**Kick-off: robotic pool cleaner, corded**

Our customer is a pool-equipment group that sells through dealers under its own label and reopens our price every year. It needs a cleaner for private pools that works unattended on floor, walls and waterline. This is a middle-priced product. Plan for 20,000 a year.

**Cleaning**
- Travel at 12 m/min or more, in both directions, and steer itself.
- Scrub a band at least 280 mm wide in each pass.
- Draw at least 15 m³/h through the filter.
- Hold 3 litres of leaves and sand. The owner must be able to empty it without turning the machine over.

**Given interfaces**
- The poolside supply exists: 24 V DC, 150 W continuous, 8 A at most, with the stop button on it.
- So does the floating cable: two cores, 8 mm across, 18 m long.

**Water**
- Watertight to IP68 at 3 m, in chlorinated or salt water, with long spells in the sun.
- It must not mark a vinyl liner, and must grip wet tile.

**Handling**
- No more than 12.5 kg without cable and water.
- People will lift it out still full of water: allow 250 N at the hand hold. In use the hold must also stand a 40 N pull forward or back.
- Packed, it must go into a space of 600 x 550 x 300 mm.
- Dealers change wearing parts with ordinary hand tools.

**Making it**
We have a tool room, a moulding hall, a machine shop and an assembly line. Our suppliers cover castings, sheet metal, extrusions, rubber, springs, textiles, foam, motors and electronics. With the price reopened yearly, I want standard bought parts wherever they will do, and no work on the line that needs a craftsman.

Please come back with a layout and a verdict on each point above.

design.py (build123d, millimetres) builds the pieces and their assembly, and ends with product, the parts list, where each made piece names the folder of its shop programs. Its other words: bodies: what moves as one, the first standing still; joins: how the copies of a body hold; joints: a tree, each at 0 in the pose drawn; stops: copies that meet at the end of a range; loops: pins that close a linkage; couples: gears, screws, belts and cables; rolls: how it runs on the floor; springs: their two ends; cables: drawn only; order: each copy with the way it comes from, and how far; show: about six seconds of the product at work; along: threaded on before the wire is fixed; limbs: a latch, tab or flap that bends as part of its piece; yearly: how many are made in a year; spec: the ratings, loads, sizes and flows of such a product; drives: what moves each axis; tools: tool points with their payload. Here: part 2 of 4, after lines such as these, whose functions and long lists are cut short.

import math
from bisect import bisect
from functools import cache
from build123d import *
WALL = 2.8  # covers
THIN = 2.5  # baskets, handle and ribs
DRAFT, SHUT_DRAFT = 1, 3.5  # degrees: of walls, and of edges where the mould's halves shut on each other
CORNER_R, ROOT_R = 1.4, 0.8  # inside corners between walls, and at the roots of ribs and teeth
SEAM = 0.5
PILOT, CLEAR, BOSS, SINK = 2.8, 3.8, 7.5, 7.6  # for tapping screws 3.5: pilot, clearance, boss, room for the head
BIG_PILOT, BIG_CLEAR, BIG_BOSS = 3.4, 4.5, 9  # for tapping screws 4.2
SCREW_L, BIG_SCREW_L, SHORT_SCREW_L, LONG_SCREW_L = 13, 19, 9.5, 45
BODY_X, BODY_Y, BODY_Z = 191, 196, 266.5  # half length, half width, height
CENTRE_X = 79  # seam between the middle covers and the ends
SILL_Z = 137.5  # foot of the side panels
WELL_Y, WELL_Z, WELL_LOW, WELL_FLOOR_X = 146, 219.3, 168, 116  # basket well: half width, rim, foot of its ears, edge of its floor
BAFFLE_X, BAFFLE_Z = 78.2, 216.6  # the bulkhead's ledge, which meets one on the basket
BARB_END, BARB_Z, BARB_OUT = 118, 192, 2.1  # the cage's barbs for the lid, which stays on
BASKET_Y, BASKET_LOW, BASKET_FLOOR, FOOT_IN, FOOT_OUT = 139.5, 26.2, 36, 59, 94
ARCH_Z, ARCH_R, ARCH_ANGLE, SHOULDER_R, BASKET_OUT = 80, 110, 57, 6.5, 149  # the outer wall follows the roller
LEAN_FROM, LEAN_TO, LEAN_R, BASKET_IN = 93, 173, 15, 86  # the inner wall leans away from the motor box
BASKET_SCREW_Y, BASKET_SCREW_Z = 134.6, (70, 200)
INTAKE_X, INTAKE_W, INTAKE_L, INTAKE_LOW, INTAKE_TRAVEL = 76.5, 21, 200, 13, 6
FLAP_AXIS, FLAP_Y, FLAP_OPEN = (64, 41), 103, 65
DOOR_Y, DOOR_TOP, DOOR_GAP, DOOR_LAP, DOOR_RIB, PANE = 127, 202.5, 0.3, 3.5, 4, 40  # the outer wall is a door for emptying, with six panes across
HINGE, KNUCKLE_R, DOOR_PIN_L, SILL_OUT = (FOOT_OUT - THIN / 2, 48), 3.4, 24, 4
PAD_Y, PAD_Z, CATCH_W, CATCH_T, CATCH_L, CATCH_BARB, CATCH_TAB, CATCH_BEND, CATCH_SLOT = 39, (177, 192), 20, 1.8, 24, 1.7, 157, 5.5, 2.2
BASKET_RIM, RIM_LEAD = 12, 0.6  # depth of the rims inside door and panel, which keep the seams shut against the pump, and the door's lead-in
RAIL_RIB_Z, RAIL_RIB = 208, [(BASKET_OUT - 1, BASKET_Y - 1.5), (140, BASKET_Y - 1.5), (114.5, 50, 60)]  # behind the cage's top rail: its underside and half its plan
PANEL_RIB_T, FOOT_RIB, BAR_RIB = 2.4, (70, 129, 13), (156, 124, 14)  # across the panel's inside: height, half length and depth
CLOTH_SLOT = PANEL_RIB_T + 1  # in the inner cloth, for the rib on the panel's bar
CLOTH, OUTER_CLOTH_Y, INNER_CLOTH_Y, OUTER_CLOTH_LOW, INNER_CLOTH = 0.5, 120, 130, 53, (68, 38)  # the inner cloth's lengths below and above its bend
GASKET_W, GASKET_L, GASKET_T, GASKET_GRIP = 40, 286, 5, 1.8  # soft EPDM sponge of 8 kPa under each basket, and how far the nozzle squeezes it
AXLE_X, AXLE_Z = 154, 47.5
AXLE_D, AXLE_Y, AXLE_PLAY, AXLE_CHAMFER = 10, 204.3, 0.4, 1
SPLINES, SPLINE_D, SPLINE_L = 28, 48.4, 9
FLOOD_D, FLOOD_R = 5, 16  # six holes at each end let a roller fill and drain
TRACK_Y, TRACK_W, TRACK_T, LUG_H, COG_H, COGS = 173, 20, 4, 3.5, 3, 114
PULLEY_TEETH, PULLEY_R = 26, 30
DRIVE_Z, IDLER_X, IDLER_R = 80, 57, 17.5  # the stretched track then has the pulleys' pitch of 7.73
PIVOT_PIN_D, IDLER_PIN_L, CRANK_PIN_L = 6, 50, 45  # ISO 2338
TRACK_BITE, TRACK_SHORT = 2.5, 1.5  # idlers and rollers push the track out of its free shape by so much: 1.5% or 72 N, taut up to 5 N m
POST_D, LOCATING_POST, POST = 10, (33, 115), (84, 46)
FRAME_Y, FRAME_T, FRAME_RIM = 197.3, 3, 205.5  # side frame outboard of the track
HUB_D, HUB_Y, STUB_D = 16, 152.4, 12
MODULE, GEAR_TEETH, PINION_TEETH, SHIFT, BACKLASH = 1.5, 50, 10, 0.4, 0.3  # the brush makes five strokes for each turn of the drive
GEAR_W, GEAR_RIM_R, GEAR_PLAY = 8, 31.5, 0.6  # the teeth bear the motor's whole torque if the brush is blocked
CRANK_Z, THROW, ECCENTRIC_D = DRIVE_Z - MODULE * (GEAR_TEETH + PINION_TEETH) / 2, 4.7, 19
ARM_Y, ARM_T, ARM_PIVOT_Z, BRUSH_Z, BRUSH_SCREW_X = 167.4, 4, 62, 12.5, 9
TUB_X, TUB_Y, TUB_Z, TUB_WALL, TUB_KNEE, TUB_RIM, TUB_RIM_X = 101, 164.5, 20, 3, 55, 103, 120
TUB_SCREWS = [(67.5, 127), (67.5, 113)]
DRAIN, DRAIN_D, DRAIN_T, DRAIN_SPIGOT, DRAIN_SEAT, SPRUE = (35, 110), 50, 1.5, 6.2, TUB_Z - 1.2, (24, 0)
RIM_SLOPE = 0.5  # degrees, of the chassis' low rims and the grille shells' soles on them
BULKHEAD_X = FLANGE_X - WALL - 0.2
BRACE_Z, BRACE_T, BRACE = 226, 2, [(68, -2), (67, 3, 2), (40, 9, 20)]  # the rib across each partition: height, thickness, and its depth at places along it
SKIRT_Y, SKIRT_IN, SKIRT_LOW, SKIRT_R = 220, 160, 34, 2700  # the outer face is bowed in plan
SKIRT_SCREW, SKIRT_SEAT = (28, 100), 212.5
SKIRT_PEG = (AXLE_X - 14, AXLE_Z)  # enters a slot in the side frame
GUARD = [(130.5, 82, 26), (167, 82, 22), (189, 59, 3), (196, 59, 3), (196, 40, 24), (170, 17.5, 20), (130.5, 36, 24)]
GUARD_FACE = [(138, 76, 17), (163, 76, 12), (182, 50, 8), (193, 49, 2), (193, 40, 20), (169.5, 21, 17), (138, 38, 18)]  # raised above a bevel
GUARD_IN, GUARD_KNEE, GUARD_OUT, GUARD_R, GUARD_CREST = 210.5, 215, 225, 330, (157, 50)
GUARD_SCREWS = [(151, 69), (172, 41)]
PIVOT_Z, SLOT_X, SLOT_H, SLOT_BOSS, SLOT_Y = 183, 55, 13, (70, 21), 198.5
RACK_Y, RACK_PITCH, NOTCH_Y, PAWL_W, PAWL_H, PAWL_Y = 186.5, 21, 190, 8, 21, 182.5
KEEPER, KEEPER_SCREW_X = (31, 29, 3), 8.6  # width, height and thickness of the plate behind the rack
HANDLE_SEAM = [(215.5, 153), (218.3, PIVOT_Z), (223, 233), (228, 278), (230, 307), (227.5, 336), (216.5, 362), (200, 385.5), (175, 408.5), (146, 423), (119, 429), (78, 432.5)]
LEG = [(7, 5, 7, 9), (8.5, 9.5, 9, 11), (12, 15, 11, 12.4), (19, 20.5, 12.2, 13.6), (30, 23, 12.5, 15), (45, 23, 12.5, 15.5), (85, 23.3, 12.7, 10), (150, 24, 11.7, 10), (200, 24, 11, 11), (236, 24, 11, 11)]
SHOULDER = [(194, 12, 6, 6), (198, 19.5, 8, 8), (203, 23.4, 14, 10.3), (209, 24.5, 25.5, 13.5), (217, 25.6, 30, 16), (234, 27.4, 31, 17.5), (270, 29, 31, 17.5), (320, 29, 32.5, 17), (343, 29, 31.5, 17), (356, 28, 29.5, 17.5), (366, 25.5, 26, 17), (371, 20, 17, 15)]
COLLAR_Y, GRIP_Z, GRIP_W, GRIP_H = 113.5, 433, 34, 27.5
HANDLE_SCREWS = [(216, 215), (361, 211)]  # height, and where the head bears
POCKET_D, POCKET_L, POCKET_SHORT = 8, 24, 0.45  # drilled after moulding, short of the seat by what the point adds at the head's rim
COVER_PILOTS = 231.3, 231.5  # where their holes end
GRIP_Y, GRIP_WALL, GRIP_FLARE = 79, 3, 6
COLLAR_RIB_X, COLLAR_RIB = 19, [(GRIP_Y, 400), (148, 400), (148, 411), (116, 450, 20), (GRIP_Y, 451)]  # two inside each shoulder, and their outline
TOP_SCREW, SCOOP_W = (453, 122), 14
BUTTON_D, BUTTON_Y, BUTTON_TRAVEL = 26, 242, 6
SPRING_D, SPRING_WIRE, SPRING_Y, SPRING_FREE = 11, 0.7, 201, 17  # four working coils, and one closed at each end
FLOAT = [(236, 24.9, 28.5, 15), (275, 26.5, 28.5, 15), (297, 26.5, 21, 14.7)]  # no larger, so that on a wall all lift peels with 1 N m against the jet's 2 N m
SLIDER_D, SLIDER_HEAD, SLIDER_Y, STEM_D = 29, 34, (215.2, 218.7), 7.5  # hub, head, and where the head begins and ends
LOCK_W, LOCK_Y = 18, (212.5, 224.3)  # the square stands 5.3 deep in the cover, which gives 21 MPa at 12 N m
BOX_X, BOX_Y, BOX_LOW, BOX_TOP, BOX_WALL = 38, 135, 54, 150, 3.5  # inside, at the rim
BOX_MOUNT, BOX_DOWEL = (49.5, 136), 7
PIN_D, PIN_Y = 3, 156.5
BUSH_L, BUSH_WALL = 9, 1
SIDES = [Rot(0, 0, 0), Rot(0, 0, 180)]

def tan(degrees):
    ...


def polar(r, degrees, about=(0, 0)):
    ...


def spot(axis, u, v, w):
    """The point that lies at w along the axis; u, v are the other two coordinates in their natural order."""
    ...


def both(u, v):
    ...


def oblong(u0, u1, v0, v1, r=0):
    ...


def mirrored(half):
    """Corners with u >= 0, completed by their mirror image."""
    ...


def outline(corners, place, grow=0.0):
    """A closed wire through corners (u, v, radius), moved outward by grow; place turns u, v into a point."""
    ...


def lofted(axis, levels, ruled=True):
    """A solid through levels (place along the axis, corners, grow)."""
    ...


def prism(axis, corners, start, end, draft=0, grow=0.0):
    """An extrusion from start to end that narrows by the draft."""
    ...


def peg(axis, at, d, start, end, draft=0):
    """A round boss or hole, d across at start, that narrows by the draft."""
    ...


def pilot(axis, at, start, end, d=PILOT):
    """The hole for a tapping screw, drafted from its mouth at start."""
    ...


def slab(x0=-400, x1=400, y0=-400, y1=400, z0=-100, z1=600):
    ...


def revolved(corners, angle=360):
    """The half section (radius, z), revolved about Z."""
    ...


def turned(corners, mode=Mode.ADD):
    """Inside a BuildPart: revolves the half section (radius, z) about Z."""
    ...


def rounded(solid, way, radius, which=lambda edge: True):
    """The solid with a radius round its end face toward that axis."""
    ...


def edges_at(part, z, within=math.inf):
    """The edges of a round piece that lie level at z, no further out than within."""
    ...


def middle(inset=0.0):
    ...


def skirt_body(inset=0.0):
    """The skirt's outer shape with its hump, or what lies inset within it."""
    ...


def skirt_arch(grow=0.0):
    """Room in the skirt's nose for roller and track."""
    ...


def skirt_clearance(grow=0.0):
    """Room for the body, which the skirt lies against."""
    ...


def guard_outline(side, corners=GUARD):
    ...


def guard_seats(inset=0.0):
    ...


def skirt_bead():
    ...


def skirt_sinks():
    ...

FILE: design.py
def make_skirt():
    with BuildPart() as skirt:
        add([skirt_body(), skirt_bead()])
        add([room - guard_seats(WALL) for room in (skirt_body(WALL), Pos(0, -WALL) * skirt_bead())], mode=Mode.SUBTRACT)
        add(guard_seats(), mode=Mode.SUBTRACT)
        add(skirt_clearance(), mode=Mode.SUBTRACT)
        add(skirt_arch(), mode=Mode.SUBTRACT)
        hem = mirrored([(39, 45, 6), (48, SKIRT_LOW), (240, SKIRT_LOW), (240, -5)])
        add([prism("y", hem, 150, SKIRT_Y - 7), prism("y", hem, SKIRT_Y - 7, 230, -0.6)], mode=Mode.SUBTRACT)
        stop = pin_seat(DRIVE_Z) + IDLER_PIN_L + 0.5
        add([prism("y", oblong(x - u, x + u, z - v, z + v), SKIRT_Y - 2, stop, DRAFT) for x, z in IDLERS for u, v in ((0.8, 5), (5, 0.8))])  # ribs that keep the idlers' pins in
        for at in both(*SKIRT_SCREW):
            add(peg("y", at, SINK + 5, SKIRT_Y - 1, SKIRT_SEAT, DRAFT))
            add(peg("y", at, CLEAR, SKIRT_SEAT - 1, SKIRT_Y), mode=Mode.SUBTRACT)
        add(skirt_sinks(), mode=Mode.SUBTRACT)
        add([peg("y", at, CLEAR, GUARD_IN - WALL - 1, GUARD_IN + 1) for x, z in GUARD_SCREWS for at in both(x, z)], mode=Mode.SUBTRACT)
        add([peg("y", at, 4, GUARD_IN - 1, FRAME_Y + 0.5, 0.5) for at in both(*SKIRT_PEG)])
    return skirt.part


def guard_crown(side, inset=0.0):
    x, z = GUARD_CREST
    return Solid.make_sphere(GUARD_R - inset, Plane((side * x, GUARD_OUT - GUARD_R, z), x_dir=(0, -1, 0), z_dir=(0, 0, 1)))


def guard_body(side, inset=0.0):
    """The guard's outer shape, or what lies inset within it."""
    rim, face = ([(x, z, max(r, inset + CORNER_R + 0.3)) for x, z, r in guard_outline(side, corners)] for corners in (GUARD, GUARD_FACE))
    return lofted("y", [(GUARD_IN - inset, rim, -inset), (GUARD_KNEE - inset / 3, rim, -0.4 - inset), (GUARD_OUT + 0.5 - inset / 3, face, -inset)]) & guard_crown(side, inset)


def guard(side):
    with BuildPart() as cap:
        add(guard_body(side))
        fillet(cap.faces().filter_by(GeomType.SPHERE).edges(), 2)
        room = guard_body(side, WALL)
        add(room.fillet(CORNER_R, room.faces().filter_by(GeomType.SPHERE).edges()), mode=Mode.SUBTRACT)
        for x, z in GUARD_SCREWS:
            add(peg("y", (side * x, z), BOSS, GUARD_OUT, GUARD_IN, DRAFT) & guard_body(side, WALL / 2))
            add(pilot("y", (side * x, z), GUARD_IN, GUARD_IN + SCREW_L - WALL + 0.7), mode=Mode.SUBTRACT)
    return cap.part


def make_corner_guard():
    return guard(1)


def make_mirrored_corner_guard():
    return guard(-1)


# Handle


@cache
def handle_seam():
    return Edge.make_spline([Vector(0, y, z) for y, z in HANDLE_SEAM])


def handle_section(place, half, high, deep, ridge=0):
    """Outline across the handle: widest at the seam, crowned outside and inside; ridge is a tighter radius at the seam."""
    high_x, deep_x = half - min(0.16 * high, half / 4), half - min(0.12 * deep, half / 4)
    corners = [(0, high, 3 * half), (high_x, high - half / 12, 0.42 * min(high, half)), (half, 0, ridge or min(high, deep)), (deep_x, half / 16 - deep, 0.36 * min(deep, half)), (0, -deep, 3 * half)]
    return outline(mirrored(corners), place)


def blended(rows, s):
    """The sizes at s, on curves that pass through the rows without overshooting them."""
    rates = [[(v - u) / (b[0] - a[0]) for u, v in zip(a, b)] for a, b in zip(rows, rows[1:])]
    slopes = [rates[0], *([2 * p * q / (p + q) if p * q > 0 else 0 for p, q in zip(a, b)] for a, b in zip(rates, rates[1:])), rates[-1]]
    k = min(max(bisect([r[0] for r in rows], s) - 1, 0), len(rows) - 2)
    h = rows[k + 1][0] - rows[k][0]
    t = (s - rows[k][0]) / h
    return [(1 + 2 * t) * (1 - t) ** 2 * a + t * (1 - t) ** 2 * h * p + t * t * (3 - 2 * t) * b + t * t * (t - 1) * h * q for a, b, p, q in zip(rows[k], rows[k + 1], slopes[k], slopes[k + 1])][1:]


def limb(rows, inset=0.0):
    """A loft along the handle's seam; with inset, the room inside it."""
    seam, sections = handle_seam(), []
    first, last = rows[0][0] + 1.6 * inset, rows[-1][0] - inset
    for k in range(25):
        s = first + (last - first) * (1 - math.cos(math.pi * (k + 0.6) / 25.2) / math.cos(math.pi * 0.6 / 25.2)) / 2
        sizes = [max(v - inset * min(math.hypot(1, a - b), 1.7), 2.5) for v, a, b in zip(blended(rows, s), blended(rows, s + 0.5), blended(rows, s - 0.5))]
        at, way = seam.position_at(s / seam.length), seam.tangent_at(s / seam.length) if s > 60 else Vector(0, 0, 1)
        sections.append(handle_section(lambda x, n: at + Vector(x, n * way.Z, -n * way.Y), *sizes, inset))
    return Solid.make_loft(sections)


@cache
def handle_body(inset=0.0):
    return limb(LEG, inset) + limb(SHOULDER, inset)


def grip_section(y, grow=0.0):
    return handle_section(lambda x, z: Vector(x, y, GRIP_Z + z), GRIP_W / 2 + grow, GRIP_H / 2 + grow, GRIP_H / 2 + grow)


def grip_half(inset=0.0):
    """From the middle of the grip to its collar, into which it flares; with inset, the bore."""
    if inset:
        return Solid.make_loft([grip_section(y, grow - inset) for y, grow in ((0, -0.4), (GRIP_Y + 16, 0.5))], True)
    flare = [grip_section(GRIP_Y + GRIP_FLARE * math.sin(a), GRIP_FLARE * (1 - math.cos(a)) * 0.7) for a in (0, 0.35, 0.7, 1.05, 1.4)]
    return Solid.extrude(Face(grip_section(0)), (0, GRIP_Y, 0)) + Solid.make_loft(flare)


def cover_side(gap=0.0):
    """All that lies outboard of the handle's seam."""
    seam = handle_seam()
    marks = [seam.position_at(k / 40) + Vector(0, seam.tangent_at(k / 40).Z, -seam.tangent_at(k / 40).Y) * gap for k in range(36)]
    foot, y = marks[-1], COLLAR_Y + gap
    bend = Vector(0, y, foot.Z + 9)
    corners = [bend, Vector(0, y, 500), Vector(0, 300, 500), Vector(0, 300, marks[0].Z), marks[0]]
    rim = Wire([Edge.make_spline(marks), Edge.make_bezier(foot, Vector(0, y, foot.Z + 1.5), bend), *(Edge.make_line(a, b) for a, b in zip(corners, corners[1:]))])
    return Solid.extrude(Face(rim), (100, 0, 0)).translate((-50, 0, 0))


def scoop(grow=0.0):
    """The pocket in the cover's shoulder for its top screw."""
    z, y = TOP_SCREW
    return prism("y", oblong(-SCOOP_W / 2, SCOOP_W / 2, z - 5.5, z + 40, 5.5), y - grow, 200, -0.7, grow)


def bow_pockets():
    """The screw pockets on the leg's inner face."""
    return [peg("y", (0, z), POCKET_D, seat - POCKET_SHORT, seat - POCKET_L) + peg("y", (0, z), POCKET_D, seat - POCKET_SHORT, seat + 1.5, 59) for z, seat in HANDLE_SCREWS]


def bow_holes():
    """Along Y from outside: the pivot, the holes for the three screws, and one that floods the leg."""
    z, y = TOP_SCREW
    holes = [peg("y", (0, PIVOT_Z), SLIDER_D + 0.15, SLOT_Y, SLIDER_Y[0] + 1, -0.55), pilot("y", (0, z), y - THIN, y - 24), pilot("y", (0, PIVOT_Z - 19), SLIDER_Y[1], SLOT_Y, 3.2)]
    return holes + [pilot("y", (0, height), seat + 4, seat - POCKET_L, CLEAR + 0.1) for height, seat in HANDLE_SCREWS]


def collar_ribs():
    """They carry the grip's load past the corner of the seam where the cover begins."""
    blades = [prism("y", oblong(s * COLLAR_RIB_X - THIN / 2, s * COLLAR_RIB_X + THIN / 2, 380, 470), GRIP_Y, 160, 0.55) for s in (-1, 1)]
    return [blade & prism("x", COLLAR_RIB, -GRIP_W, GRIP_W) for blade in blades]


def handle_bow_moulding():
    z, y = TOP_SCREW
    with BuildPart() as bow:
        add([handle_body(), grip_half()])
        add([handle_body(THIN), cover_side(-0.15)], mode=Mode.SUBTRACT)
        bosses = [peg("y", (0, PIVOT_Z), SLIDER_D + 5.6, SLOT_Y, SLIDER_Y[0] - 0.2, DRAFT), peg("y", (0, z), BOSS, GRIP_Y, y - THIN, 0.6)]
        bosses += [peg("y", (0, height), POCKET_D + 4, seat + THIN, seat - POCKET_L, -0.6) for height, seat in HANDLE_SCREWS]
        add(Part() + bosses + collar_ribs() & handle_body(THIN / 2))
        add([grip_half(GRIP_WALL), *bow_holes()], mode=Mode.SUBTRACT)
        mirror(about=Plane.XZ)
    return bow.part


def make_handle_bow():
    """Legs, shoulders and grip in one piece."""
    with BuildPart() as bow:
        add(handle_bow_moulding())
        add([side * pocket for side in SIDES for pocket in bow_pockets()], mode=Mode.SUBTRACT)
    return bow.part


def make_handle_cover():
    floor = LOCK_Y[1] + 0.2
    with BuildPart() as cover:
        add(handle_body())
        add(handle_body(THIN) - scoop(THIN), mode=Mode.SUBTRACT)
        add(cover_side(0.15), mode=Mode.INTERSECT)
        add(scoop(), mode=Mode.SUBTRACT)
        add(peg("y", (0, TOP_SCREW[0]), CLEAR, COLLAR_Y + 4, TOP_SCREW[1] + 1), mode=Mode.SUBTRACT)
        add(peg("y", (0, TOP_SCREW[0] + 5), 3, COLLAR_Y + 4, TOP_SCREW[1] + 1), mode=Mode.SUBTRACT)  # lets the air out of the handle
        add(peg("y", (0, PIVOT_Z), BUTTON_D + 5.6, 240, SLIDER_Y[1] + 0.3, DRAFT) & handle_body(THIN / 2))
        add(peg("y", (0, PIVOT_Z), BUTTON_D + 0.6, floor, 240, -DRAFT), mode=Mode.SUBTRACT)
        add(prism("y", oblong(-LOCK_W / 2, LOCK_W / 2, PIVOT_Z - LOCK_W / 2, PIVOT_Z + LOCK_W / 2, 1.5), SLIDER_Y[1], floor + 1, -0.5, 0.1), mode=Mode.SUBTRACT)  # catches the lock
        for (z, seat), end in zip(HANDLE_SCREWS, COVER_PILOTS):
            add(peg("y", (0, z), BOSS - 0.4, seat + THIN, 245, -DRAFT) & handle_body(THIN / 2))
            add(pilot("y", (0, z), seat + THIN, end), mode=Mode.SUBTRACT)
    return cover.part


def make_handle_float():
    with BuildPart() as foam:
        add(limb(FLOAT))
    return foam.part


def lock_square(grow=0.0):
    return oblong(-LOCK_W / 2 - grow, LOCK_W / 2 + grow, -LOCK_W / 2 - grow, LOCK_W / 2 + grow, 1.5 + grow)


def pawl_plan(grow=0.0):
    return oblong(-PAWL_W / 2 - grow, PAWL_W / 2 + grow, -PAWL_H / 2 - grow, PAWL_H / 2 + grow, 0.8)


def make_handle_slider():
    """Its tongue runs in the side panel's slot; the handle turns on its hub, under its head."""
    r, length, foot, (neck, head) = SLOT_H / 2 - 0.15, SLOT_X - 2 * RACK_PITCH, SLOT_Y + 0.2, SLIDER_Y
    with BuildPart() as slider:
        turned([(0, foot), (SLIDER_D / 2 - 0.75, foot), (SLIDER_D / 2 - 0.15, foot + 0.6), (SLIDER_D / 2, neck), (SLIDER_HEAD / 2, neck), (SLIDER_HEAD / 2 - 0.1, head), (0, head)])
        add(prism("z", oblong(-length, length, -r, r, r), foot + 0.3, RACK_Y - 0.15, 0.5))
        add(prism("z", pawl_plan(0.2), NOTCH_Y + 0.2, RACK_Y - 1, -DRAFT), mode=Mode.SUBTRACT)
        add(prism("z", lock_square(0.1), SPRING_Y, head + 1, -0.5), mode=Mode.SUBTRACT)
        add(peg("z", (0, 0), STEM_D + 0.3, SPRING_Y + 1, NOTCH_Y, -0.5), mode=Mode.SUBTRACT)
        add(prism("z", oblong(-5.7, 5.7, -4.1, 4.1, 1), RACK_Y - 1, foot - 0.2, 0.6), mode=Mode.SUBTRACT)  # cores the tongue
        add([pilot("z", at, RACK_Y - 0.15, foot - 0.5, 2.3) for at in both(KEEPER_SCREW_X, 0)], mode=Mode.SUBTRACT)
        with PolarLocations(0, 4):  # grooves that clear the lock's gate
            add(prism("z", oblong(LOCK_W / 2 - 1, LOCK_W / 2 + 0.9, -2.5, 2.5, 0.5), SPRING_Y, head + 1, -0.6), mode=Mode.SUBTRACT)
        with PolarLocations(0, 2, 90):  # and that let sand through
            add(prism("z", oblong(LOCK_W / 2 + 3.6, SLIDER_D, -4.5, 4.5, 1), neck, foot - 0.1, -0.6), mode=Mode.SUBTRACT)
    return slider.part


def make_slider_keeper():
    """Screwed to the slider's tongue behind the rack; the pawl slides through it."""
    w, h, t = KEEPER
    with BuildPart() as keeper:
        add(prism("z", oblong(-w / 2, w / 2, -h / 2, h / 2, 3), RACK_Y - 0.15, RACK_Y - 0.15 - t, DRAFT))
        add([prism("z", pawl_plan(0.2), RACK_Y, PAWL_Y), *(peg("z", at, 3.1, RACK_Y, PAWL_Y) for at in both(KEEPER_SCREW_X, 0))], mode=Mode.SUBTRACT)
    return keeper.part


def make_handle_lock():
    """Square that ties the handle to its slider until the button pushes it in."""
    with BuildPart() as lock:
        add(prism("z", lock_square(), LOCK_Y[0], LOCK_Y[1], 0.5))
        add(peg("z", (0, 0), STEM_D, LOCK_Y[0], NOTCH_Y, 0.5))
        add(prism("z", lock_square(-THIN), LOCK_Y[0] + THIN, LOCK_Y[1] + 1, -DRAFT), mode=Mode.SUBTRACT)
        with PolarLocations(0, 4):  # ribs that centre the button
            add(prism("z", oblong(4.6, LOCK_W / 2 - 1, -0.9, 0.9), LOCK_Y[0] + 1, LOCK_Y[1] - 1, DRAFT))
        add(pilot("z", (0, 0), LOCK_Y[0] + THIN, NOTCH_Y - 1, CLEAR + 0.4), mode=Mode.SUBTRACT)
    return lock.part


def make_handle_button():
    r, low, foot = BUTTON_D / 2, LOCK_Y[1] + 0.2 + BUTTON_TRAVEL, LOCK_Y[0] + THIN
    with BuildPart() as button:
        turned([(0, BUTTON_Y), (4, BUTTON_Y, 14), (r - 0.2, BUTTON_Y - 2.5, 3), (r, low), (r - 2.2, low), (r - 2.4, BUTTON_Y - 4.4, 1), (4.7, BUTTON_Y - 2.6), (4.45, foot), (0, foot)])
        add(pilot("z", (0, 0), foot, BUTTON_Y - 2.5), mode=Mode.SUBTRACT)
    return button.part


def make_handle_pawl():
    """Lies in a notch of the rack behind the slot, and so fixes the slider."""
    with BuildPart() as pawl:
        add(prism("z", pawl_plan(), PAWL_Y, NOTCH_Y, 0.5))
        chamfer(pawl.faces().sort_by(Axis.Z)[-1].edges(), 0.5)
        add(peg("z", (0, 0), CLEAR, PAWL_Y, NOTCH_Y), mode=Mode.SUBTRACT)
        add([prism("z", oblong(-1.7, 1.7, s * 4.2, s * (PAWL_H / 2 - 2.3), 0.5), PAWL_Y, NOTCH_Y - THIN, DRAFT) for s in (-1, 1)], mode=Mode.SUBTRACT)
    return pawl.part


def make_button_spring():
    with BuildPart() as spring:
        with BuildSketch():
            Circle(SPRING_D / 2)
            Circle(SPRING_D / 2 - SPRING_WIRE, mode=Mode.SUBTRACT)
        extrude(amount=LOCK_Y[0] - SPRING_Y)
    return spring.part


# Filter baskets

ARCH_KNEE = ARCH_Z + ARCH_R * tan(ARCH_ANGLE / 2)
LEAN = math.degrees(math.atan2(BASKET_IN - FOOT_IN, LEAN_TO - LEAN_FROM))


def beyond_cage(grow=0.0):
    """All that lies outboard of the basket's outer wall."""
    wall = [(FOOT_OUT, 0), (FOOT_OUT, ARCH_KNEE, ARCH_R), (BASKET_OUT, ARCH_KNEE + (BASKET_OUT - FOOT_OUT) / tan(ARCH_ANGLE), SHOULDER_R), (BASKET_OUT, 260)]
    return prism("y", [*wall, (250, 260), (250, 0)], -200, 200, grow=grow)


def before_panel(grow=0.0):
    """All that lies inboard of the basket's inner wall."""
    return prism("y", [(FOOT_IN, 0), (FOOT_IN, LEAN_FROM, LEAN_R), (BASKET_IN, LEAN_TO, LEAN_R), (BASKET_IN, 260), (0, 260), (0, 0)], -200, 200, grow=grow)


def basket_block(inset=0.0, past=0.0):
    ends = [(FOOT_IN - 1, BASKET_Y + 0.3 - inset), (BASKET_OUT + 1, BASKET_Y - 0.7 - inset)]
    return prism("z", [*ends, *((x, -y) for x, y in ends[::-1])], BASKET_LOW - past, WELL_Z + past)


def foot_bevel():
    """Leaves a bead of 1.2 mm under the basket, which presses the gasket with about 10 N."""
    ends = [(FOOT_IN, BASKET_Y + 0.3), (FOOT_OUT, BASKET_Y - 0.09)]
    plan = [*ends, *((x, -y) for x, y in ends[::-1])]
    return slab(z1=BASKET_LOW + 3.3) - lofted("z", [(BASKET_LOW - 1, plan, -1.7), (BASKET_LOW + 4, plan, 0.4)])


def panes(places, width, rows, start, end):
    return [prism("x", oblong(y - width / 2, y + width / 2, *row, 3), start, end, 0.6) for y in places for row in rows]


def door_windows():
    return panes([(k - 2.5) * PANE for k in range(6)], PANE - 5, [(58, 86), (91, 125), (130, 164)], BASKET_OUT, FOOT_OUT - THIN - 0.5)


def door_recess():
    """The door lies in it, on a ledge."""
    y, (x, z), r = DOOR_Y + DOOR_GAP, HINGE, KNUCKLE_R + DOOR_GAP
    back = x - r - 0.2
    plan = [(back, y), (BASKET_OUT + 1, y + 0.6), (BASKET_OUT + 1, -y - 0.6), (back, -y)]
    side = [(back, z - r + 0.2), (FOOT_OUT - THIN, z - r - 0.03), (BASKET_OUT + 1, z - r - 0.6), (BASKET_OUT + 1, DOOR_TOP + DOOR_GAP + 0.04), (back, DOOR_TOP - 0.25)]
    knuckle = prism("y", [(back, z - r - 1), (x, z - r - 1), (x, z + r + 0.05), (back, z + r - 0.2)], -y - 1, y + 1)
    notch = prism("x", oblong(-6, 6, z - r - 0.6, z), FOOT_OUT - THIN - 0.1, x + SILL_OUT + 1, -0.6)  # clears the door's gate
    return ((beyond_cage(THIN + 0.1) + knuckle) & prism("z", plan, 0, 300) & prism("y", side, -200, 200)) + notch


def door_opening():
    """Within the ledge, with a notch for the catch."""
    inner, low = DOOR_Y - DOOR_LAP, HINGE[1] + KNUCKLE_R
    notch = prism("x", oblong(-CATCH_W / 2 - CATCH_SLOT - 3.6, CATCH_W / 2 + CATCH_SLOT + 3.6, DOOR_TOP - 9, DOOR_TOP + 9), BASKET_OUT - THIN, BASKET_OUT - 2 * THIN - 1)
    return (prism("x", oblong(-inner, inner, low - 4, DOOR_TOP - DOOR_LAP + 0.6), FOOT_OUT - 2 * THIN - 1, BASKET_OUT, -0.55) & beyond_cage(2 * THIN + 1)) + notch


def hinge_holes():
    return [peg("y", HINGE, PIN_D - 0.05, s * (DOOR_Y - 1), s * 200) for s in (-1, 1)]


def pin_notches():
    """They bare the ends of the door's pins, so that pliers can draw them."""
    return [prism("x", oblong(s * (DOOR_Y + DOOR_GAP + 5), s * (BASKET_Y + 3), BASKET_FLOOR + 3, HINGE[1] + 6), FOOT_OUT + 4, HINGE[0] - 2.5, DRAFT) for s in (-1, 1)]


def cage_sinks():
    """They core the screw bosses from outside."""
    return [peg("x", at, 4.8, wall + 1, seat + 18, 0.5) for z, wall, seat in zip(BASKET_SCREW_Z, (FOOT_OUT, BASKET_OUT), (FOOT_IN, BASKET_IN)) for at in both(BASKET_SCREW_Y, z)]


def rail_rib():
    """Carries the pull of the door's catch to the side walls."""
    plate = prism("x", oblong(-BASKET_Y, BASKET_Y, RAIL_RIB_Z, RAIL_RIB_Z + THIN + 0.2), BASKET_OUT - 1, BASKET_IN, 0.55)
    return plate & prism("z", [*RAIL_RIB, *((x, -y, *r) for x, y, *r in RAIL_RIB[::-1])], 0, 300)


def make_basket_cage():
    (x, z), floor, sill = FLAP_AXIS, BASKET_FLOOR, HINGE[1] - KNUCKLE_R - DOOR_GAP
    with BuildPart() as cage:
        add(basket_block())
        floor_plate = prism("y", [(FOOT_IN - 2, floor + 0.3), (FOOT_OUT - 1, floor), (FOOT_OUT - 1, floor + 3), (FOOT_IN - 2, floor + 2.6)], -BASKET_Y, BASKET_Y)
        in_corner = lambda edge: edge.center().X > FOOT_IN and BASKET_LOW < edge.center().Z < WELL_Z and (abs(edge.center().Y) > DOOR_Y or edge.center().Z < HINGE[1])
        rooms = basket_block(THIN, 1) - [beyond_cage(THIN), floor_plate]
        add([room.fillet(CORNER_R, room.edges().filter_by(in_corner)) for room in rooms.solids()], mode=Mode.SUBTRACT)
        add(prism("x", oblong(2 - INTAKE_L / 2, INTAKE_L / 2 - 2, floor - 1, floor + 4), FOOT_IN - 1, INTAKE_X + 9.5, DRAFT), mode=Mode.SUBTRACT)
        add(prism("x", oblong(-DOOR_Y - 3, DOOR_Y + 3, HINGE[1] + 1, DOOR_TOP + 3), BASKET_OUT, FOOT_OUT - 2 * THIN - 1, 0.55) & beyond_cage(2 * THIN))  # ledge for the door
        for s in (-1, 1):
            add(prism("x", oblong(s * FLAP_Y, s * (FLAP_Y + 3), floor + 1, z + 6), FOOT_OUT - 1, FOOT_IN, 0.6))  # bearing of the flap
            add(prism("y", oblong(FOOT_IN - 3, x + 2.15, z - 2.15, z + 2.15, 2.15), s * (FLAP_Y - 1), s * (FLAP_Y + 4)), mode=Mode.SUBTRACT)
            barb = [(BASKET_Y - 1, BARB_Z), (BASKET_Y + BARB_OUT, BARB_Z), (BASKET_Y + BARB_OUT, BARB_Z + 1), (BASKET_Y - 1, BARB_Z + 7.5)]
            add(prism("x", [(s * u, v) for u, v in barb], BASKET_IN, BARB_END, 0.55))
            for height, wall, seat in zip(BASKET_SCREW_Z, (FOOT_OUT, BASKET_OUT), (FOOT_IN, BASKET_IN)):
                add(peg("x", (s * BASKET_SCREW_Y, height), BOSS + 0.6, wall - 1, seat, 0.5))
                add(pilot("x", (s * BASKET_SCREW_Y, height), seat + THIN - 0.5, seat + 16), mode=Mode.SUBTRACT)
        add([beyond_cage(), before_panel(THIN), *cage_sinks(), foot_bevel()], mode=Mode.SUBTRACT)
        add([peg("y", HINGE, 2 * KNUCKLE_R + 0.2, s * DOOR_Y, s * (BASKET_Y + 1)) & basket_block() for s in (-1, 1)])  # lugs for the door's pins
        add(prism("x", oblong(-DOOR_Y - 1, DOOR_Y + 1, sill - 2.2, sill + 0.5), FOOT_OUT - 1, HINGE[0] + SILL_OUT, DRAFT))  # bead on the sill, which stops the door
        add(prism("x", oblong(-1, 1, floor - 3, sill - 1), FOOT_OUT - 1, HINGE[0] + SILL_OUT - 0.5, DRAFT))
        add([prism("x", oblong(s * (DOOR_Y + 2), s * (BASKET_Y - 1), floor + 1, HINGE[1] + 8.5), FOOT_OUT - 1, HINGE[0] - 2.5 - THIN, 0.6) for s in (-1, 1)])  # backs the pins' notches
        add([door_recess(), door_opening(), *hinge_holes(), *pin_notches()], mode=Mode.SUBTRACT)
        add(rail_rib())
        fillet(cage.edges(Select.NEW).filter_by(lambda edge: edge.length > DOOR_Y), ROOT_R)
    return cage.part


CATCH_X = BASKET_OUT - THIN - 0.2  # the barb's face, behind the cage's top rail
CATCH_ROOT = CATCH_X - CATCH_L


def catch_room():
    """The pocket in the door that its catch bends into."""
    return prism("x", oblong(-CATCH_W / 2 - CATCH_SLOT, CATCH_W / 2 + CATCH_SLOT, DOOR_TOP - CATCH_T - 3.4, DOOR_TOP + 5), CATCH_ROOT, CATCH_TAB + 1, -0.6)


def door_pad(inset=0.0):
    return prism("x", oblong(-PAD_Y, PAD_Y, *PAD_Z, 3), BASKET_OUT - THIN - 0.5 if inset else BASKET_OUT - 1, BASKET_OUT + 2.5 - inset, 3, -inset)


def door_holes():
    return [led_in("y", HINGE, PIN_D + 0.3, s * (DOOR_Y + 0.1), s * (BASKET_Y - DOOR_PIN_L - 1), 0.5, 0.4) for s in (-1, 1)]

def door_rim():
    """Inside the door's sides and top: it stiffens them and plugs the cage's opening."""
    y, top, lead_from = DOOR_Y - DOOR_LAP + 0.6 - DOOR_GAP, DOOR_TOP - DOOR_LAP + 1.2 - DOOR_GAP, beyond_cage(THIN + BASKET_RIM - RIM_LEAD)
    plug = prism("x", oblong(-y, y, HINGE[1], top), BASKET_OUT, FOOT_IN, 0.55) & (beyond_cage(THIN + BASKET_RIM) + slab(x0=CATCH_ROOT) - beyond_cage(THIN / 2))
    leading = [edge for edge in plug.edges() if abs(edge.center().Y) > OUTER_CLOTH_Y and not any(lead_from.is_inside(corner) for corner in edge.vertices())]
    room = prism("x", oblong(-y, y, 0, top, THIN + CORNER_R), BASKET_OUT, FOOT_IN, -0.55, -THIN - 0.2)
    return plug.chamfer(RIM_LEAD, None, leading) - [room, catch_room()]


def make_basket_door():
    """Swings down on two pins; its catch is pressed down by the tab above the thumb pad."""
    (x, z), top, half = HINGE, DOOR_TOP, CATCH_W / 2
    plan = [(x - KNUCKLE_R - 1, DOOR_Y), (CATCH_TAB, DOOR_Y - 0.66), (CATCH_TAB, 0.66 - DOOR_Y), (x - KNUCKLE_R - 1, -DOOR_Y)]
    with BuildPart() as door:
        add((beyond_cage(THIN) & slab(z0=z, z1=top)) - beyond_cage())
        add(peg("y", HINGE, 2 * KNUCKLE_R, -DOOR_Y - 1, DOOR_Y + 1) & slab(x - THIN / 2, x + THIN / 2))
        add([peg("y", HINGE, 2 * KNUCKLE_R, s * (BASKET_Y - DOOR_PIN_L - 3), s * (DOOR_Y + 1)) for s in (-1, 1)])
        add(door_windows(), mode=Mode.SUBTRACT)
        proud = (beyond_cage(1) & prism("y", [(FOOT_OUT, 82), (FOOT_OUT + 14, 112), (BASKET_OUT + 9, 150), (BASKET_OUT + 9, top), (FOOT_OUT, top)], -200, 200)) - beyond_cage(-DOOR_RIB)
        ribs = [prism("x", oblong(k * PANE - 1.3, k * PANE + 1.3, 80, top if k else PAD_Z[0] + 1), FOOT_OUT, BASKET_OUT + 9, 0.55) for k in range(-3, 4)]
        ribs += [prism("x", oblong(-3 * PANE, 3 * PANE, v - 1.1, v + 1.1), u, u + 14, 0.6) for u, v in ((FOOT_OUT + 7, 127.5), (BASKET_OUT - 2, top - 1.1))]
        add(proud & ribs[0].fuse(*ribs[1:]))
        add(door_pad())
        add(door_pad(THIN), mode=Mode.SUBTRACT)
        with Locations([(BASKET_OUT + 2.5, 8 * (k + j % 2 / 2), sum(PAD_Z) / 2 + 4.2 * j) for j in (-1, 0, 1) for k in range(-4, 5 - j % 2)]):
            Cylinder(1.1, 1, rotation=(0, 90, 0), mode=Mode.SUBTRACT)  # dimples
        add(prism("x", oblong(-half - CATCH_SLOT - 2.4, half + CATCH_SLOT + 2.4, top - CATCH_T - 5.8, top), BASKET_OUT - 1, CATCH_ROOT - THIN, 0.55))
        add(catch_room(), mode=Mode.SUBTRACT)
        arm = [(CATCH_ROOT - 1, top - 0.27), (CATCH_X - 5, top - 0.08), (CATCH_X - 0.8, top + DOOR_GAP + CATCH_BARB), (CATCH_X, top + DOOR_GAP + CATCH_BARB), (CATCH_X, top), (CATCH_TAB, top - 0.12, 0.6),
               (CATCH_TAB, top - CATCH_T + 0.1, 0.6), (CATCH_ROOT - 1, top - CATCH_T - 0.3)]
        add(prism("y", arm, -half - 1, half + 1) & prism("z", [(CATCH_ROOT - 1, -half), (CATCH_TAB, 0.4 - half), (CATCH_TAB, half - 0.4), (CATCH_ROOT - 1, half)], top - 9, top + 9))
        add(prism("z", plan, 0, 300), mode=Mode.INTERSECT)
        add(door_rim())
        fillet(door.edges(Select.NEW).filter_by(lambda edge: CATCH_W < abs(edge.center().Y) < OUTER_CLOTH_Y + 2 and HINGE[1] + KNUCKLE_R < edge.center().Z < DOOR_TOP - DOOR_LAP), ROOT_R)
        add(door_holes(), mode=Mode.SUBTRACT)
    return door.part


def panel_rib(z, half, deep):
    wall = FOOT_IN + THIN + max(z - LEAN_FROM, 0) * tan(LEAN)
    return prism("x", oblong(-half, half, z - PANEL_RIB_T / 2, z + PANEL_RIB_T / 2), wall - 1, wall + deep, 0.55)


def panel_rims():
    """Inside the cage's side walls, from one screw boss to the other."""
    low, high = BASKET_SCREW_Z
    span = prism("x", oblong(-BASKET_Y, BASKET_Y, low + BOSS / 2 + 1, high - BOSS / 2 - 1), FOOT_IN, BASKET_OUT, 0.55)
    room = prism("x", oblong(-BASKET_SCREW_Y, BASKET_SCREW_Y, 0, 300), FOOT_IN, BASKET_OUT, -0.55)
    return (basket_block(THIN + DOOR_GAP) & span & before_panel(THIN + BASKET_RIM)) - [room, before_panel(THIN / 2)]


def make_basket_panel():
    (x, z), rise = FLAP_AXIS, 16
    with BuildPart() as panel:
        add(basket_block() & before_panel(THIN))
        add([before_panel(), foot_bevel()], mode=Mode.SUBTRACT)
        add(prism("x", oblong(0.2 - BASKET_Y, BASKET_Y - 0.2, BAFFLE_Z, WELL_Z), BASKET_IN, BAFFLE_X + 0.4, DRAFT))  # ledge that meets the bulkhead's
        fillet(panel.edges().sort_by_distance((BASKET_IN, 0, BAFFLE_Z))[0], CORNER_R)
        add(panes((-95, -34, 34, 95), 56, [(110, 153), (159, 206)], FOOT_IN, BASKET_IN + 4), mode=Mode.SUBTRACT)
        add(prism("x", oblong(-FOOT_RIB[1], FOOT_RIB[1], z + rise - 0.2, z + rise + 2.2), FOOT_IN + 1, x + rise / tan(FLAP_OPEN), DRAFT))  # rib that stops the flap
        fillet(panel.edges(Select.NEW), ROOT_R)
        add(panel_rib(*FOOT_RIB))
        fillet(panel.edges(Select.NEW), ROOT_R)
        add([panel_rib(*BAR_RIB), panel_rims()])
        fillet(panel.edges(Select.NEW).filter_by(lambda edge: 0 < abs(edge.center().Y) - BASKET_SCREW_Y < 0.5), ROOT_R)
        add([peg("x", at, CLEAR, FOOT_IN - 1, BASKET_IN + 4) for z in BASKET_SCREW_Z for at in both(BASKET_SCREW_Y, z)], mode=Mode.SUBTRACT)
    return panel.part


def make_outer_filter_cloth():
    r, centre = ARCH_R + THIN, (FOOT_OUT + ARCH_R, ARCH_Z)
    with BuildPart() as cloth:
        with BuildSketch(Plane.XZ):
            with BuildLine():
                CenterArc(centre, r, 180, -ARCH_ANGLE)
                CenterArc(centre, r + CLOTH, 180, -ARCH_ANGLE)
                Line(polar(r, 180 - ARCH_ANGLE, centre), polar(r + CLOTH, 180 - ARCH_ANGLE, centre))
                Polyline((centre[0] - r, ARCH_Z), (centre[0] - r, OUTER_CLOTH_LOW), (centre[0] - r - CLOTH, OUTER_CLOTH_LOW), (centre[0] - r - CLOTH, ARCH_Z))
            make_face()
        extrude(amount=OUTER_CLOTH_Y, both=True)
    return cloth.part


INNER_BEND = (BASKET_IN - LEAN_R, LEAN_TO + LEAN_R * tan(LEAN / 2))
BEND_END = polar(LEAN_R + THIN + CLOTH / 2, -LEAN, INNER_BEND)
SLOT_BELOW = (BEND_END[1] - BAR_RIB[0]) / math.cos(math.radians(LEAN))  # from the inner cloth's bend to its slot


def make_inner_filter_cloth():
    r, (below, above) = LEAN_R + THIN, INNER_CLOTH
    with BuildPart() as cloth:
        with BuildSketch(Plane.XZ):
            with BuildLine():
                low, high = [polar(radius, -LEAN, INNER_BEND) for radius in (r, r + CLOTH)], [polar(radius, 0, INNER_BEND) for radius in (r, r + CLOTH)]
                CenterArc(INNER_BEND, r, 0, -LEAN)
                CenterArc(INNER_BEND, r + CLOTH, 0, -LEAN)
                Polyline(low[0], *(polar(below, -90 - LEAN, p) for p in low), low[1])
                Polyline(high[0], *(polar(above, 90, p) for p in high), high[1])
            make_face()
        extrude(amount=INNER_CLOTH_Y, both=True)
        with BuildSketch(Plane(spot("y", *polar(SLOT_BELOW, -90 - LEAN, BEND_END), 0), x_dir=(0, 1, 0), z_dir=spot("y", *polar(1, -LEAN), 0))):
            SlotCenterToCenter(2 * BAR_RIB[1], CLOTH_SLOT)
        extrude(amount=CLOTH, both=True, mode=Mode.SUBTRACT)
    return cloth.part


def make_intake_flap():
    """Non-return flap, hinged about Y at the origin; the flow lifts it."""
    with BuildPart() as flap:
        with BuildSketch(Plane.XY.offset(-2)):
            with Locations((12.5, 0)):
                Rectangle(25, 2 * FLAP_Y - 1)
        extrude(amount=2)
        Cylinder(2, 2 * FLAP_Y + 8, rotation=(90, 0, 0))
    return flap.part


def intake_plan(grow=0.0):
    return oblong(-INTAKE_W / 2 - grow, INTAKE_W / 2 + grow, -INTAKE_L / 2 - grow, INTAKE_L / 2 + grow, 4 + grow)


def make_intake_nozzle():
    with BuildPart() as nozzle:
        add(prism("z", intake_plan(2.5), BASKET_FLOOR - 2, BASKET_FLOOR))
        add(prism("z", intake_plan(0.1), BASKET_FLOOR - 2, INTAKE_LOW, 0.6))
        add([prism("z", oblong(-0.9, 0.9, s * (INTAKE_L / 2 - 1), s * (INTAKE_L / 2 + 2.4)), BASKET_FLOOR - 2, TUB_Z + TUB_WALL + INTAKE_TRAVEL, DRAFT) for s in (-1, 1)])  # stops on the floor
        add(prism("z", intake_plan(-1.8), BASKET_FLOOR + 1, INTAKE_LOW - 1, 0.6), mode=Mode.SUBTRACT)
    return nozzle.part


def gasket_hole():
    """Tight on the nozzle, with a notch at each end for its stops."""
    x, y, notch = INTAKE_W / 2 - GASKET_GRIP, INTAKE_L / 2 - GASKET_GRIP, INTAKE_L / 2 + 3
    return mirrored([(2, -notch, 1), (2, -y, 1), (x, -y, 3), (x, y, 3), (2, y, 1), (2, notch, 1)])


def make_intake_gasket():
    """Seals the basket's foot to the floor and grips the nozzle at the height it is set to."""
    with BuildPart() as gasket:
        with BuildSketch():
            RectangleRounded(GASKET_W, GASKET_L, 3)
        extrude(amount=GASKET_T)
        add(prism("z", gasket_hole(), 0, GASKET_T), mode=Mode.SUBTRACT)
    return gasket.part


def make_drain_flap():
    with BuildPart() as flap:
        Cylinder(DRAIN_D / 2, DRAIN_T, align=(Align.CENTER, Align.CENTER, Align.MIN))
        Hole(DRAIN_SPIGOT / 2)
    return flap.part


# Chassis


def tub(inset=0.0, top=SILL_Z):
    levels = [(TUB_Z + inset, TUB_X), (TUB_KNEE, TUB_X + 2), (TUB_RIM + 2, TUB_RIM_X + 0.7), (top, TUB_RIM_X + 3)]
    return rounded(lofted("z", [(z, oblong(-x, x, -tub_y(z), tub_y(z), 8), -inset) for z, x in levels]), -Axis.Z, CORNER_R + TUB_WALL - inset)


def tub_y(z):
    return TUB_Y + (z - TUB_Z) * tan(DRAFT)


def tub_ends():
    """The chassis is low under the grille shells and rises between them."""
    return [prism("y", [(s * (CENTRE_X - SEAM), TUB_RIM), (s * 250, TUB_RIM + (250 - CENTRE_X) * tan(RIM_SLOPE)), (s * 250, 200), (s * (CENTRE_X - 2.5), 200)], -250, 250) for s in (-1, 1)]


SUPPORT = [(TUB_X - 1, TUB_Z + 6), (AXLE_X - 14, AXLE_Z - 14), (AXLE_X + 15, AXLE_Z - 14, 10), (AXLE_X + 15.4, AXLE_Z), (AXLE_X + 14.5, AXLE_Z + 10, 14), (TUB_RIM_X - 1, TUB_RIM - 1), (TUB_X, TUB_KNEE)]


def pin_seat(z):
    """The floor of a pin's seat in the side wall."""
    return tub_y(z) - TUB_WALL + 1.4


def led_in(axis, at, d, start, end, draft=0, lead=0.6):
    """A hole with a chamfer at its mouth."""
    return peg(axis, at, d, start, end, draft) + peg(axis, at, d + 2 * lead, start, start + math.copysign(lead + 0.3, end - start), 45)


IDLERS, FRAME_POSTS = both(IDLER_X, DRIVE_Z), both(*LOCATING_POST) + both(*POST)
PIN_BOSSES = [*((at, TRACK_Y - 2.8) for at in IDLERS), ((0, CRANK_Z), ARM_Y - 0.9)]  # place and end


def side_holes():
    """In the posts and the side wall."""
    holes = [pilot("y", at, FRAME_Y + 1, TUB_Y + 2, BIG_PILOT) for at in FRAME_POSTS] + [pilot("y", (0, ARM_PIVOT_Z), ARM_Y + 5, TUB_Y, 4)]
    holes += [led_in("y", at, PIVOT_PIN_D + 0.15, end, pin_seat(at[1]), 0.5) for at, end in PIN_BOSSES]
    return holes + [peg("y", (0, DRIVE_Z), HUB_D + 1, TUB_Y - 4, TUB_Y + 5)] + [peg("y", at, CLEAR, TUB_Y - 3, TUB_Y + 5) for x, z in TUB_SCREWS for at in both(x, z)]


def partition_brace():
    """Carries the pump's suction to the bulkheads' stops, so that the seam under the side panel stays shut."""
    face = tub_y(BRACE_Z)
    plan = mirrored([(x, face + deep, *r) for x, deep, *r in BRACE])
    plate = prism("y", oblong(-BULKHEAD_X, BULKHEAD_X, BRACE_Z - BRACE_T / 2, BRACE_Z + BRACE_T / 2), face - 1, BODY_Y, 0.6)
    return plate & prism("z", plan, SILL_Z, BODY_Z)


def make_chassis():
    floor = TUB_Z + TUB_WALL
    with BuildPart() as chassis:
        add(tub())
        for s in (-1, 1):  # centre supports of the axles
            blade = prism("x", [(-1.6, TUB_Z), (1.6, TUB_Z), (2.45, TUB_RIM), (-2.45, TUB_RIM)], -200, 200) & prism("y", [(s * x, *rest) for x, *rest in SUPPORT], -5, 5)
            add(blade - prism("y", oblong(s * AXLE_X - AXLE_D / 2 - 0.1, s * AXLE_X + AXLE_D / 2 + 0.1, 0, AXLE_Z + AXLE_D / 2, AXLE_D / 2 + 0.1), -5, 5))
            fillet(chassis.edges(Select.NEW).filter_by(lambda edge: edge.length > 10), CORNER_R)
        add([tub(TUB_WALL, SILL_Z + 1), *tub_ends()], mode=Mode.SUBTRACT)
        add(peg("z", SPRUE, 5, TUB_Z + 1, TUB_Z - 3, 2))  # foot of the sprue
        for side in SIDES:
            wall, half = TUB_Y - 0.5, BULKHEAD_X - WALL - 0.2
            partition = [(tub_y(z) - inset, z) for z, inset in ((SILL_Z, TUB_WALL), (SILL_Z, 0), (BODY_Z, 0), (BODY_Z, TUB_WALL))]
            add(side * (prism("x", partition, -half, half) & middle(WALL + 0.3)))  # shuts the handle's slot off from the suction chamber
            add(side * partition_brace())
            fillet(chassis.edges(Select.NEW), ROOT_R)
            posts = [peg("y", at, 12, wall, end, DRAFT) for at, end in PIN_BOSSES[:-1]] + [peg("y", at, POST_D, FRAME_Y, wall, -0.5) for at in FRAME_POSTS]
            add([side * p for p in [*posts, Pos(INTAKE_X, 0) * prism("z", intake_plan(2.6), TUB_Z + 1, TUB_Z - 3, DRAFT)]])
            fillet(chassis.edges(Select.NEW), CORNER_R)
            posts = [peg("y", at, 12, wall, end, DRAFT) for at, end in (PIN_BOSSES[-1], ((0, ARM_PIVOT_Z), ARM_Y - 0.5))] + [peg("y", (0, ARM_PIVOT_Z), 8, wall, ARM_Y + ARM_T, 0.5)]
            posts.append(peg("z", BOX_MOUNT, BOX_DOWEL - 0.1, floor, BOX_LOW - 1.6) + peg("z", BOX_MOUNT, BOX_DOWEL - 0.1, BOX_LOW - 1.6, BOX_LOW - 1, 40))  # locates the motor unit
            posts += [peg("z", at, BIG_BOSS + 0.8, floor - 1, BOX_LOW - BOX_WALL, DRAFT) for at in both(*BOX_MOUNT)] + [peg("z", DRAIN, BIG_BOSS, floor - 1, floor + 16, DRAFT), peg("z", DRAIN, DRAIN_SPIGOT - 0.1, floor - 1, DRAIN_SEAT)]
            add([side * p for p in posts])
            holes = side_holes() + [pilot("z", at, BOX_LOW, floor, BIG_PILOT) for at in both(*BOX_MOUNT)] + [pilot("z", DRAIN, floor + 16, DRAIN_SEAT - 1, BIG_PILOT + 0.2)]
            holes += [peg("z", polar(15.5, 60 * k, DRAIN), 12, TUB_Z - 1, floor + 1) for k in range(6)]
            holes.append(Pos(INTAKE_X, 0) * prism("z", intake_plan(0.2), TUB_Z - 4, floor + 1, -0.6))
            add([side * h for h in holes], mode=Mode.SUBTRACT)
    return chassis.part


RIM_END, PULLEY_END = TRACK_Y + TRACK_W + 0.4, FRAME_Y - 1.3
GEAR_END, CRANK_SEAT = RIM_END + GEAR_W, pin_seat(CRANK_Z) + CRANK_PIN_L + 0.4
CRANK_WAIST, WAIST_D = (ARM_Y + ARM_T + 0.4, RIM_END - 0.6), 11.4  # between eccentric and pinion
RECESS_Y, FRAME_LOW, FRAME_TOP = GEAR_END + GEAR_PLAY, CRANK_Z - 9.5, 127
FRAME = mirrored([(18, FRAME_TOP, 30), (43, 123, 9), (74, 90, 14), (104, 62, 20), (AXLE_X + 13, 62, 13), (AXLE_X + 13, SKIRT_LOW, 13), (24, SKIRT_LOW, 8), (12, FRAME_LOW, 8)])


def gear_recess(grow, end, draft=DRAFT):
    """Room in the side frame for the brush's gear and pinion, open below so that sand falls out."""
    wheel, pinion = (MODULE * (teeth / 2 + 1 + shift) + 1 + grow for teeth, shift in ((GEAR_TEETH, -SHIFT), (PINION_TEETH, SHIFT)))
    room = peg("y", (0, DRIVE_Z), 2 * wheel, FRAME_Y, end, draft) + prism("y", oblong(-pinion, pinion, 0, DRIVE_Z), FRAME_Y, end, draft)
    room = room.fillet(4 - grow, [edge for edge in room.edges() if FRAME_Y + 1 < edge.center().Y < end - 1 and FRAME_LOW < edge.center().Z < DRIVE_Z - wheel / 2])
    return rounded(room, Axis.Y, ROOT_R + grow, lambda edge: edge.center().Z > 1)


def make_side_frame():
    """Outboard of the track: carries the ends of axles and pins, the drive pulley's bush and the skirt."""
    face = FRAME_Y + FRAME_T
    with BuildPart() as frame:
        add(prism("y", FRAME, FRAME_Y, FRAME_RIM, DRAFT))
        add(rounded(prism("y", FRAME, face, FRAME_RIM + 1, -DRAFT, -THIN), -Axis.Y, CORNER_R), mode=Mode.SUBTRACT)
        add([prism("y", oblong(x - 1, x + 1, SKIRT_LOW + 1, z), face - 1, FRAME_RIM - 0.5, DRAFT) for u, z in ((68, 95), (112, 61)) for x in (-u, u)])
        add(gear_recess(THIN, RECESS_Y + FRAME_T) & prism("y", FRAME, FRAME_Y, FRAME_RIM, grow=-1))
        add(gear_recess(0, RECESS_Y), mode=Mode.SUBTRACT)
        add(peg("y", (0, DRIVE_Z), STUB_D + 8, RECESS_Y + 1, FRAME_Y, DRAFT))
        add(led_in("y", (0, DRIVE_Z), STUB_D + 2 * BUSH_WALL + 0.04, FRAME_Y, FRAME_RIM + 1, 0.5, 0.4), mode=Mode.SUBTRACT)
        for at in both(AXLE_X, AXLE_Z):
            add(peg("y", at, AXLE_D + 6, face - 1, AXLE_Y + AXLE_PLAY + THIN, DRAFT))
            add(led_in("y", at, AXLE_D + 0.3, FRAME_Y, AXLE_Y + AXLE_PLAY, 0.5, 1), mode=Mode.SUBTRACT)
        add([*(peg("y", at, 11, face - 1, FRAME_RIM, DRAFT) for at in IDLERS), peg("y", (0, CRANK_Z), 11, RECESS_Y + 1, CRANK_SEAT + 2, DRAFT)])
        add([led_in("y", at, PIVOT_PIN_D + 0.2, FRAME_RIM, FRAME_Y - 1, 0.5) for at in IDLERS], mode=Mode.SUBTRACT)
        add(led_in("y", (0, CRANK_Z), PIVOT_PIN_D + 0.2, RECESS_Y, CRANK_SEAT, 0.5, 1), mode=Mode.SUBTRACT)
        for at in both(*LOCATING_POST):  # collars that centre the frame on the upper posts
            add(peg("y", at, POST_D + 4.5, FRAME_Y + 1, FRAME_Y - 2.5, DRAFT))
            add(led_in("y", at, POST_D + 0.15, FRAME_Y - 2.5, FRAME_Y, lead=0.8), mode=Mode.SUBTRACT)
        add([prism("y", oblong(x - 3, x + 3, z - 2.15, z + 2.15, 2.15), FRAME_Y - 1, face + 1) for x, z in both(*SKIRT_PEG)], mode=Mode.SUBTRACT)
        for at in both(*SKIRT_SCREW):
            add(peg("y", at, BOSS + 0.5, RECESS_Y + 1, SKIRT_SEAT, DRAFT))
            add(pilot("y", at, SKIRT_SEAT, FRAME_Y - 1), mode=Mode.SUBTRACT)
        add([peg("y", at, BIG_CLEAR, FRAME_Y - 1, face + 1) for at in FRAME_POSTS], mode=Mode.SUBTRACT)
    return frame.part


# Running gear

BACK_BEND = TRACK_BITE - IDLER_R - LUG_H - TRACK_T
WHEELS = [((0, DRIVE_Z), PULLEY_R), (IDLERS[0], BACK_BEND), *((at, PULLEY_R) for at in both(AXLE_X - TRACK_SHORT, AXLE_Z)), (IDLERS[1], BACK_BEND)]  # radii of the track's inner face; negative where it bends backward
PITCH_LINE = TRACK_T / 2  # a band without cords bends about its middle


@cache
def track_wraps():
    """For each wheel: centre, radius, and the angles of the track's outward normal where it runs on and off."""
    off = [math.degrees(math.atan2(b[1] - a[1], b[0] - a[0]) + math.acos((r - q) / math.dist(a, b))) for (a, r), (b, q) in zip(WHEELS, WHEELS[1:] + WHEELS[:1])]
    return [(centre, r, off[k - 1], off[k - 1] + (-((off[k - 1] - off[k]) % 360) if r > 0 else (off[k] - off[k - 1]) % 360)) for k, (centre, r) in enumerate(WHEELS)]


@cache
def track_cogs():
    """Each cog's place on the track's inner face and the angle of the outward normal there, from the top of the drive pulley on."""
    wraps, runs = track_wraps(), []
    for (centre, r, on, off), (after, q, _, _) in zip(wraps, wraps[1:] + wraps[:1]):
        a, b = polar(r, off, centre), polar(q, off, after)
        runs.append((math.radians(abs(off - on)) * abs(r + PITCH_LINE), lambda t, c=centre, r=r, on=on, off=off: (polar(r, on + (off - on) * t, c), on + (off - on) * t)))
        runs.append((math.dist(a, b), lambda t, a=a, b=b, off=off: ((a[0] + (b[0] - a[0]) * t, a[1] + (b[1] - a[1]) * t), off)))
    total, cogs = sum(length for length, _ in runs), []
    for k in range(COGS):
        s, i = (runs[0][0] / 2 + k * total / COGS) % total, 0
        while s > runs[i][0]:
            s, i = s - runs[i][0], i + 1
        cogs.append(runs[i][1](s / runs[i][0]))
    return cogs


def track_face(out):
    at, wraps, edges = lambda c, r, a: spot("y", *polar(r + out, a, c), TRACK_Y), track_wraps(), []
    for (c, r, on, off), (after, q, _, _) in zip(wraps, wraps[1:] + wraps[:1]):
        edges += [Edge.make_three_point_arc(at(c, r, on), at(c, r, (on + off) / 2), at(c, r, off)), Edge.make_line(at(c, r, off), at(after, q, off))]
    return Wire(edges)


def make_track():
    cog = [(-2, 1), (-1.8, 0), (-0.9, -COG_H), (0.9, -COG_H), (1.8, 0), (2, 1)]
    lug = [(-2.7, TRACK_T - 1), (-1.3, TRACK_T + LUG_H - 0.05, 1), (1.3, TRACK_T + LUG_H - 0.05, 1), (2.7, TRACK_T - 1)]
    tooth = lambda shape, at, angle: Face(outline(shape, lambda t, n: spot("y", *polar(t, angle - 90, polar(n, angle, at)), TRACK_Y)))
    with BuildPart() as track:
        teeth = [tooth(cog, *place) for place in track_cogs()] + [tooth(lug, *place) for place in track_cogs()[::2]]
        band = Face(track_face(TRACK_T), [track_face(0)]).fuse(*teeth)
        extrude(band.faces(), TRACK_W, (0, 1, 0))
    return track.part


def toothed(count, tip, depth, wide, narrow, tip_r=0, root_r=0):
    """Outline of a pulley or spline with a groove on +X: wide at the tips, narrow at the roots."""
    edge = math.sqrt(tip * tip - wide * wide / 4)
    groove = [(edge, -wide / 2, tip_r), (tip - depth, -narrow / 2, root_r), (tip - depth, narrow / 2, root_r), (edge, wide / 2, tip_r)]
    return [(*polar(t, 360 * k / count + 90, polar(r, 360 * k / count)), radius) for k in range(count) for r, t, radius in groove]


def pulley_rim(flange):
    """The teeth for the track, rounded into the flange that they stand on."""
    rim = prism("z", toothed(PULLEY_TEETH, PULLEY_R, COG_H + 0.3, 4.4, 2.4, 0.6, 1), RIM_END, TRACK_Y - 1, 0.5) + flange
    return rim.fillet(ROOT_R, edges_at(rim, RIM_END, PULLEY_R + 0.1))


def wheel_pockets(section, count, rib, turn=0):
    """The rooms between a wheel's ribs, rounded in every corner; section is (radius, z, corner radius) and open at its top, rib the thickness at the root."""
    low, top = min(corner[1] for corner in section), max(corner[1] for corner in section)
    web = prism("x", mirrored([(rib / 2, low - 0.1), (rib / 2 - (top - low) * tan(0.55), top + 0.1)]), 0, PULLEY_R)
    room = revolved(section, 360 / count) - [web, web.rotate(Axis.Z, 360 / count)]
    flanks = [face for face in room.faces().filter_by(GeomType.PLANE) if abs(face.normal_at().Z) < 0.5]
    room = room.fillet(ROOT_R, [edge for face in flanks for edge in face.edges() if edge.center().Z < top - 0.1])
    return [room.rotate(Axis.Z, turn + 360 * k / count) for k in range(count)]


def flood_holes(start, end):
    return [peg("z", polar(FLOOD_R, 60 * k + 15), FLOOD_D, start, end) for k in range(6)]


def spur(teeth, shift, z, turn=0.0, grow=0.0):
    """Involute outline of 20 degrees at height z, with a tooth at the angle turn; grow moves it outward."""
    pitch, base = MODULE * teeth / 2, MODULE * teeth / 2 * math.cos(math.radians(20))
    tip, root = pitch + MODULE * (0.9 + shift), pitch - MODULE * (1.25 - shift)
    unrolled = lambda r: math.sqrt(max(r * r / base / base - 1, 0)) - math.acos(min(base / r, 1))
    half = lambda r: math.degrees((MODULE * (math.pi / 2 + 2 * shift * tan(20)) - BACKLASH / 2) / (2 * pitch) + unrolled(pitch) - unrolled(r) + grow / r)
    foot = root + 0.35 * MODULE  # where the round root begins
    flank, edges = [max(base, foot), (max(base, foot) + tip) / 2, tip], []
    for k in range(teeth):
        at = lambda r, side, k=k: Vector(*polar(r + grow, turn + 360 * k / teeth + side * half(r)), z)
        edges += [Edge.make_three_point_arc(*(at(r, side) for r in flank)) for side in (-1, 1)] + [Edge.make_line(at(tip, -1), at(tip, 1))]
        edges += [Edge.make_three_point_arc(at(foot, 1), at(root, 0, k + 0.5), at(foot, -1, k + 1)), *(Edge.make_line(at(foot, side), at(base, side)) for side in (-1, 1) if foot < base)]
    return Wire(edges)


def spline():
    return toothed(SPLINES, SPLINE_D / 2, 1.9, 2.8, 1.8)
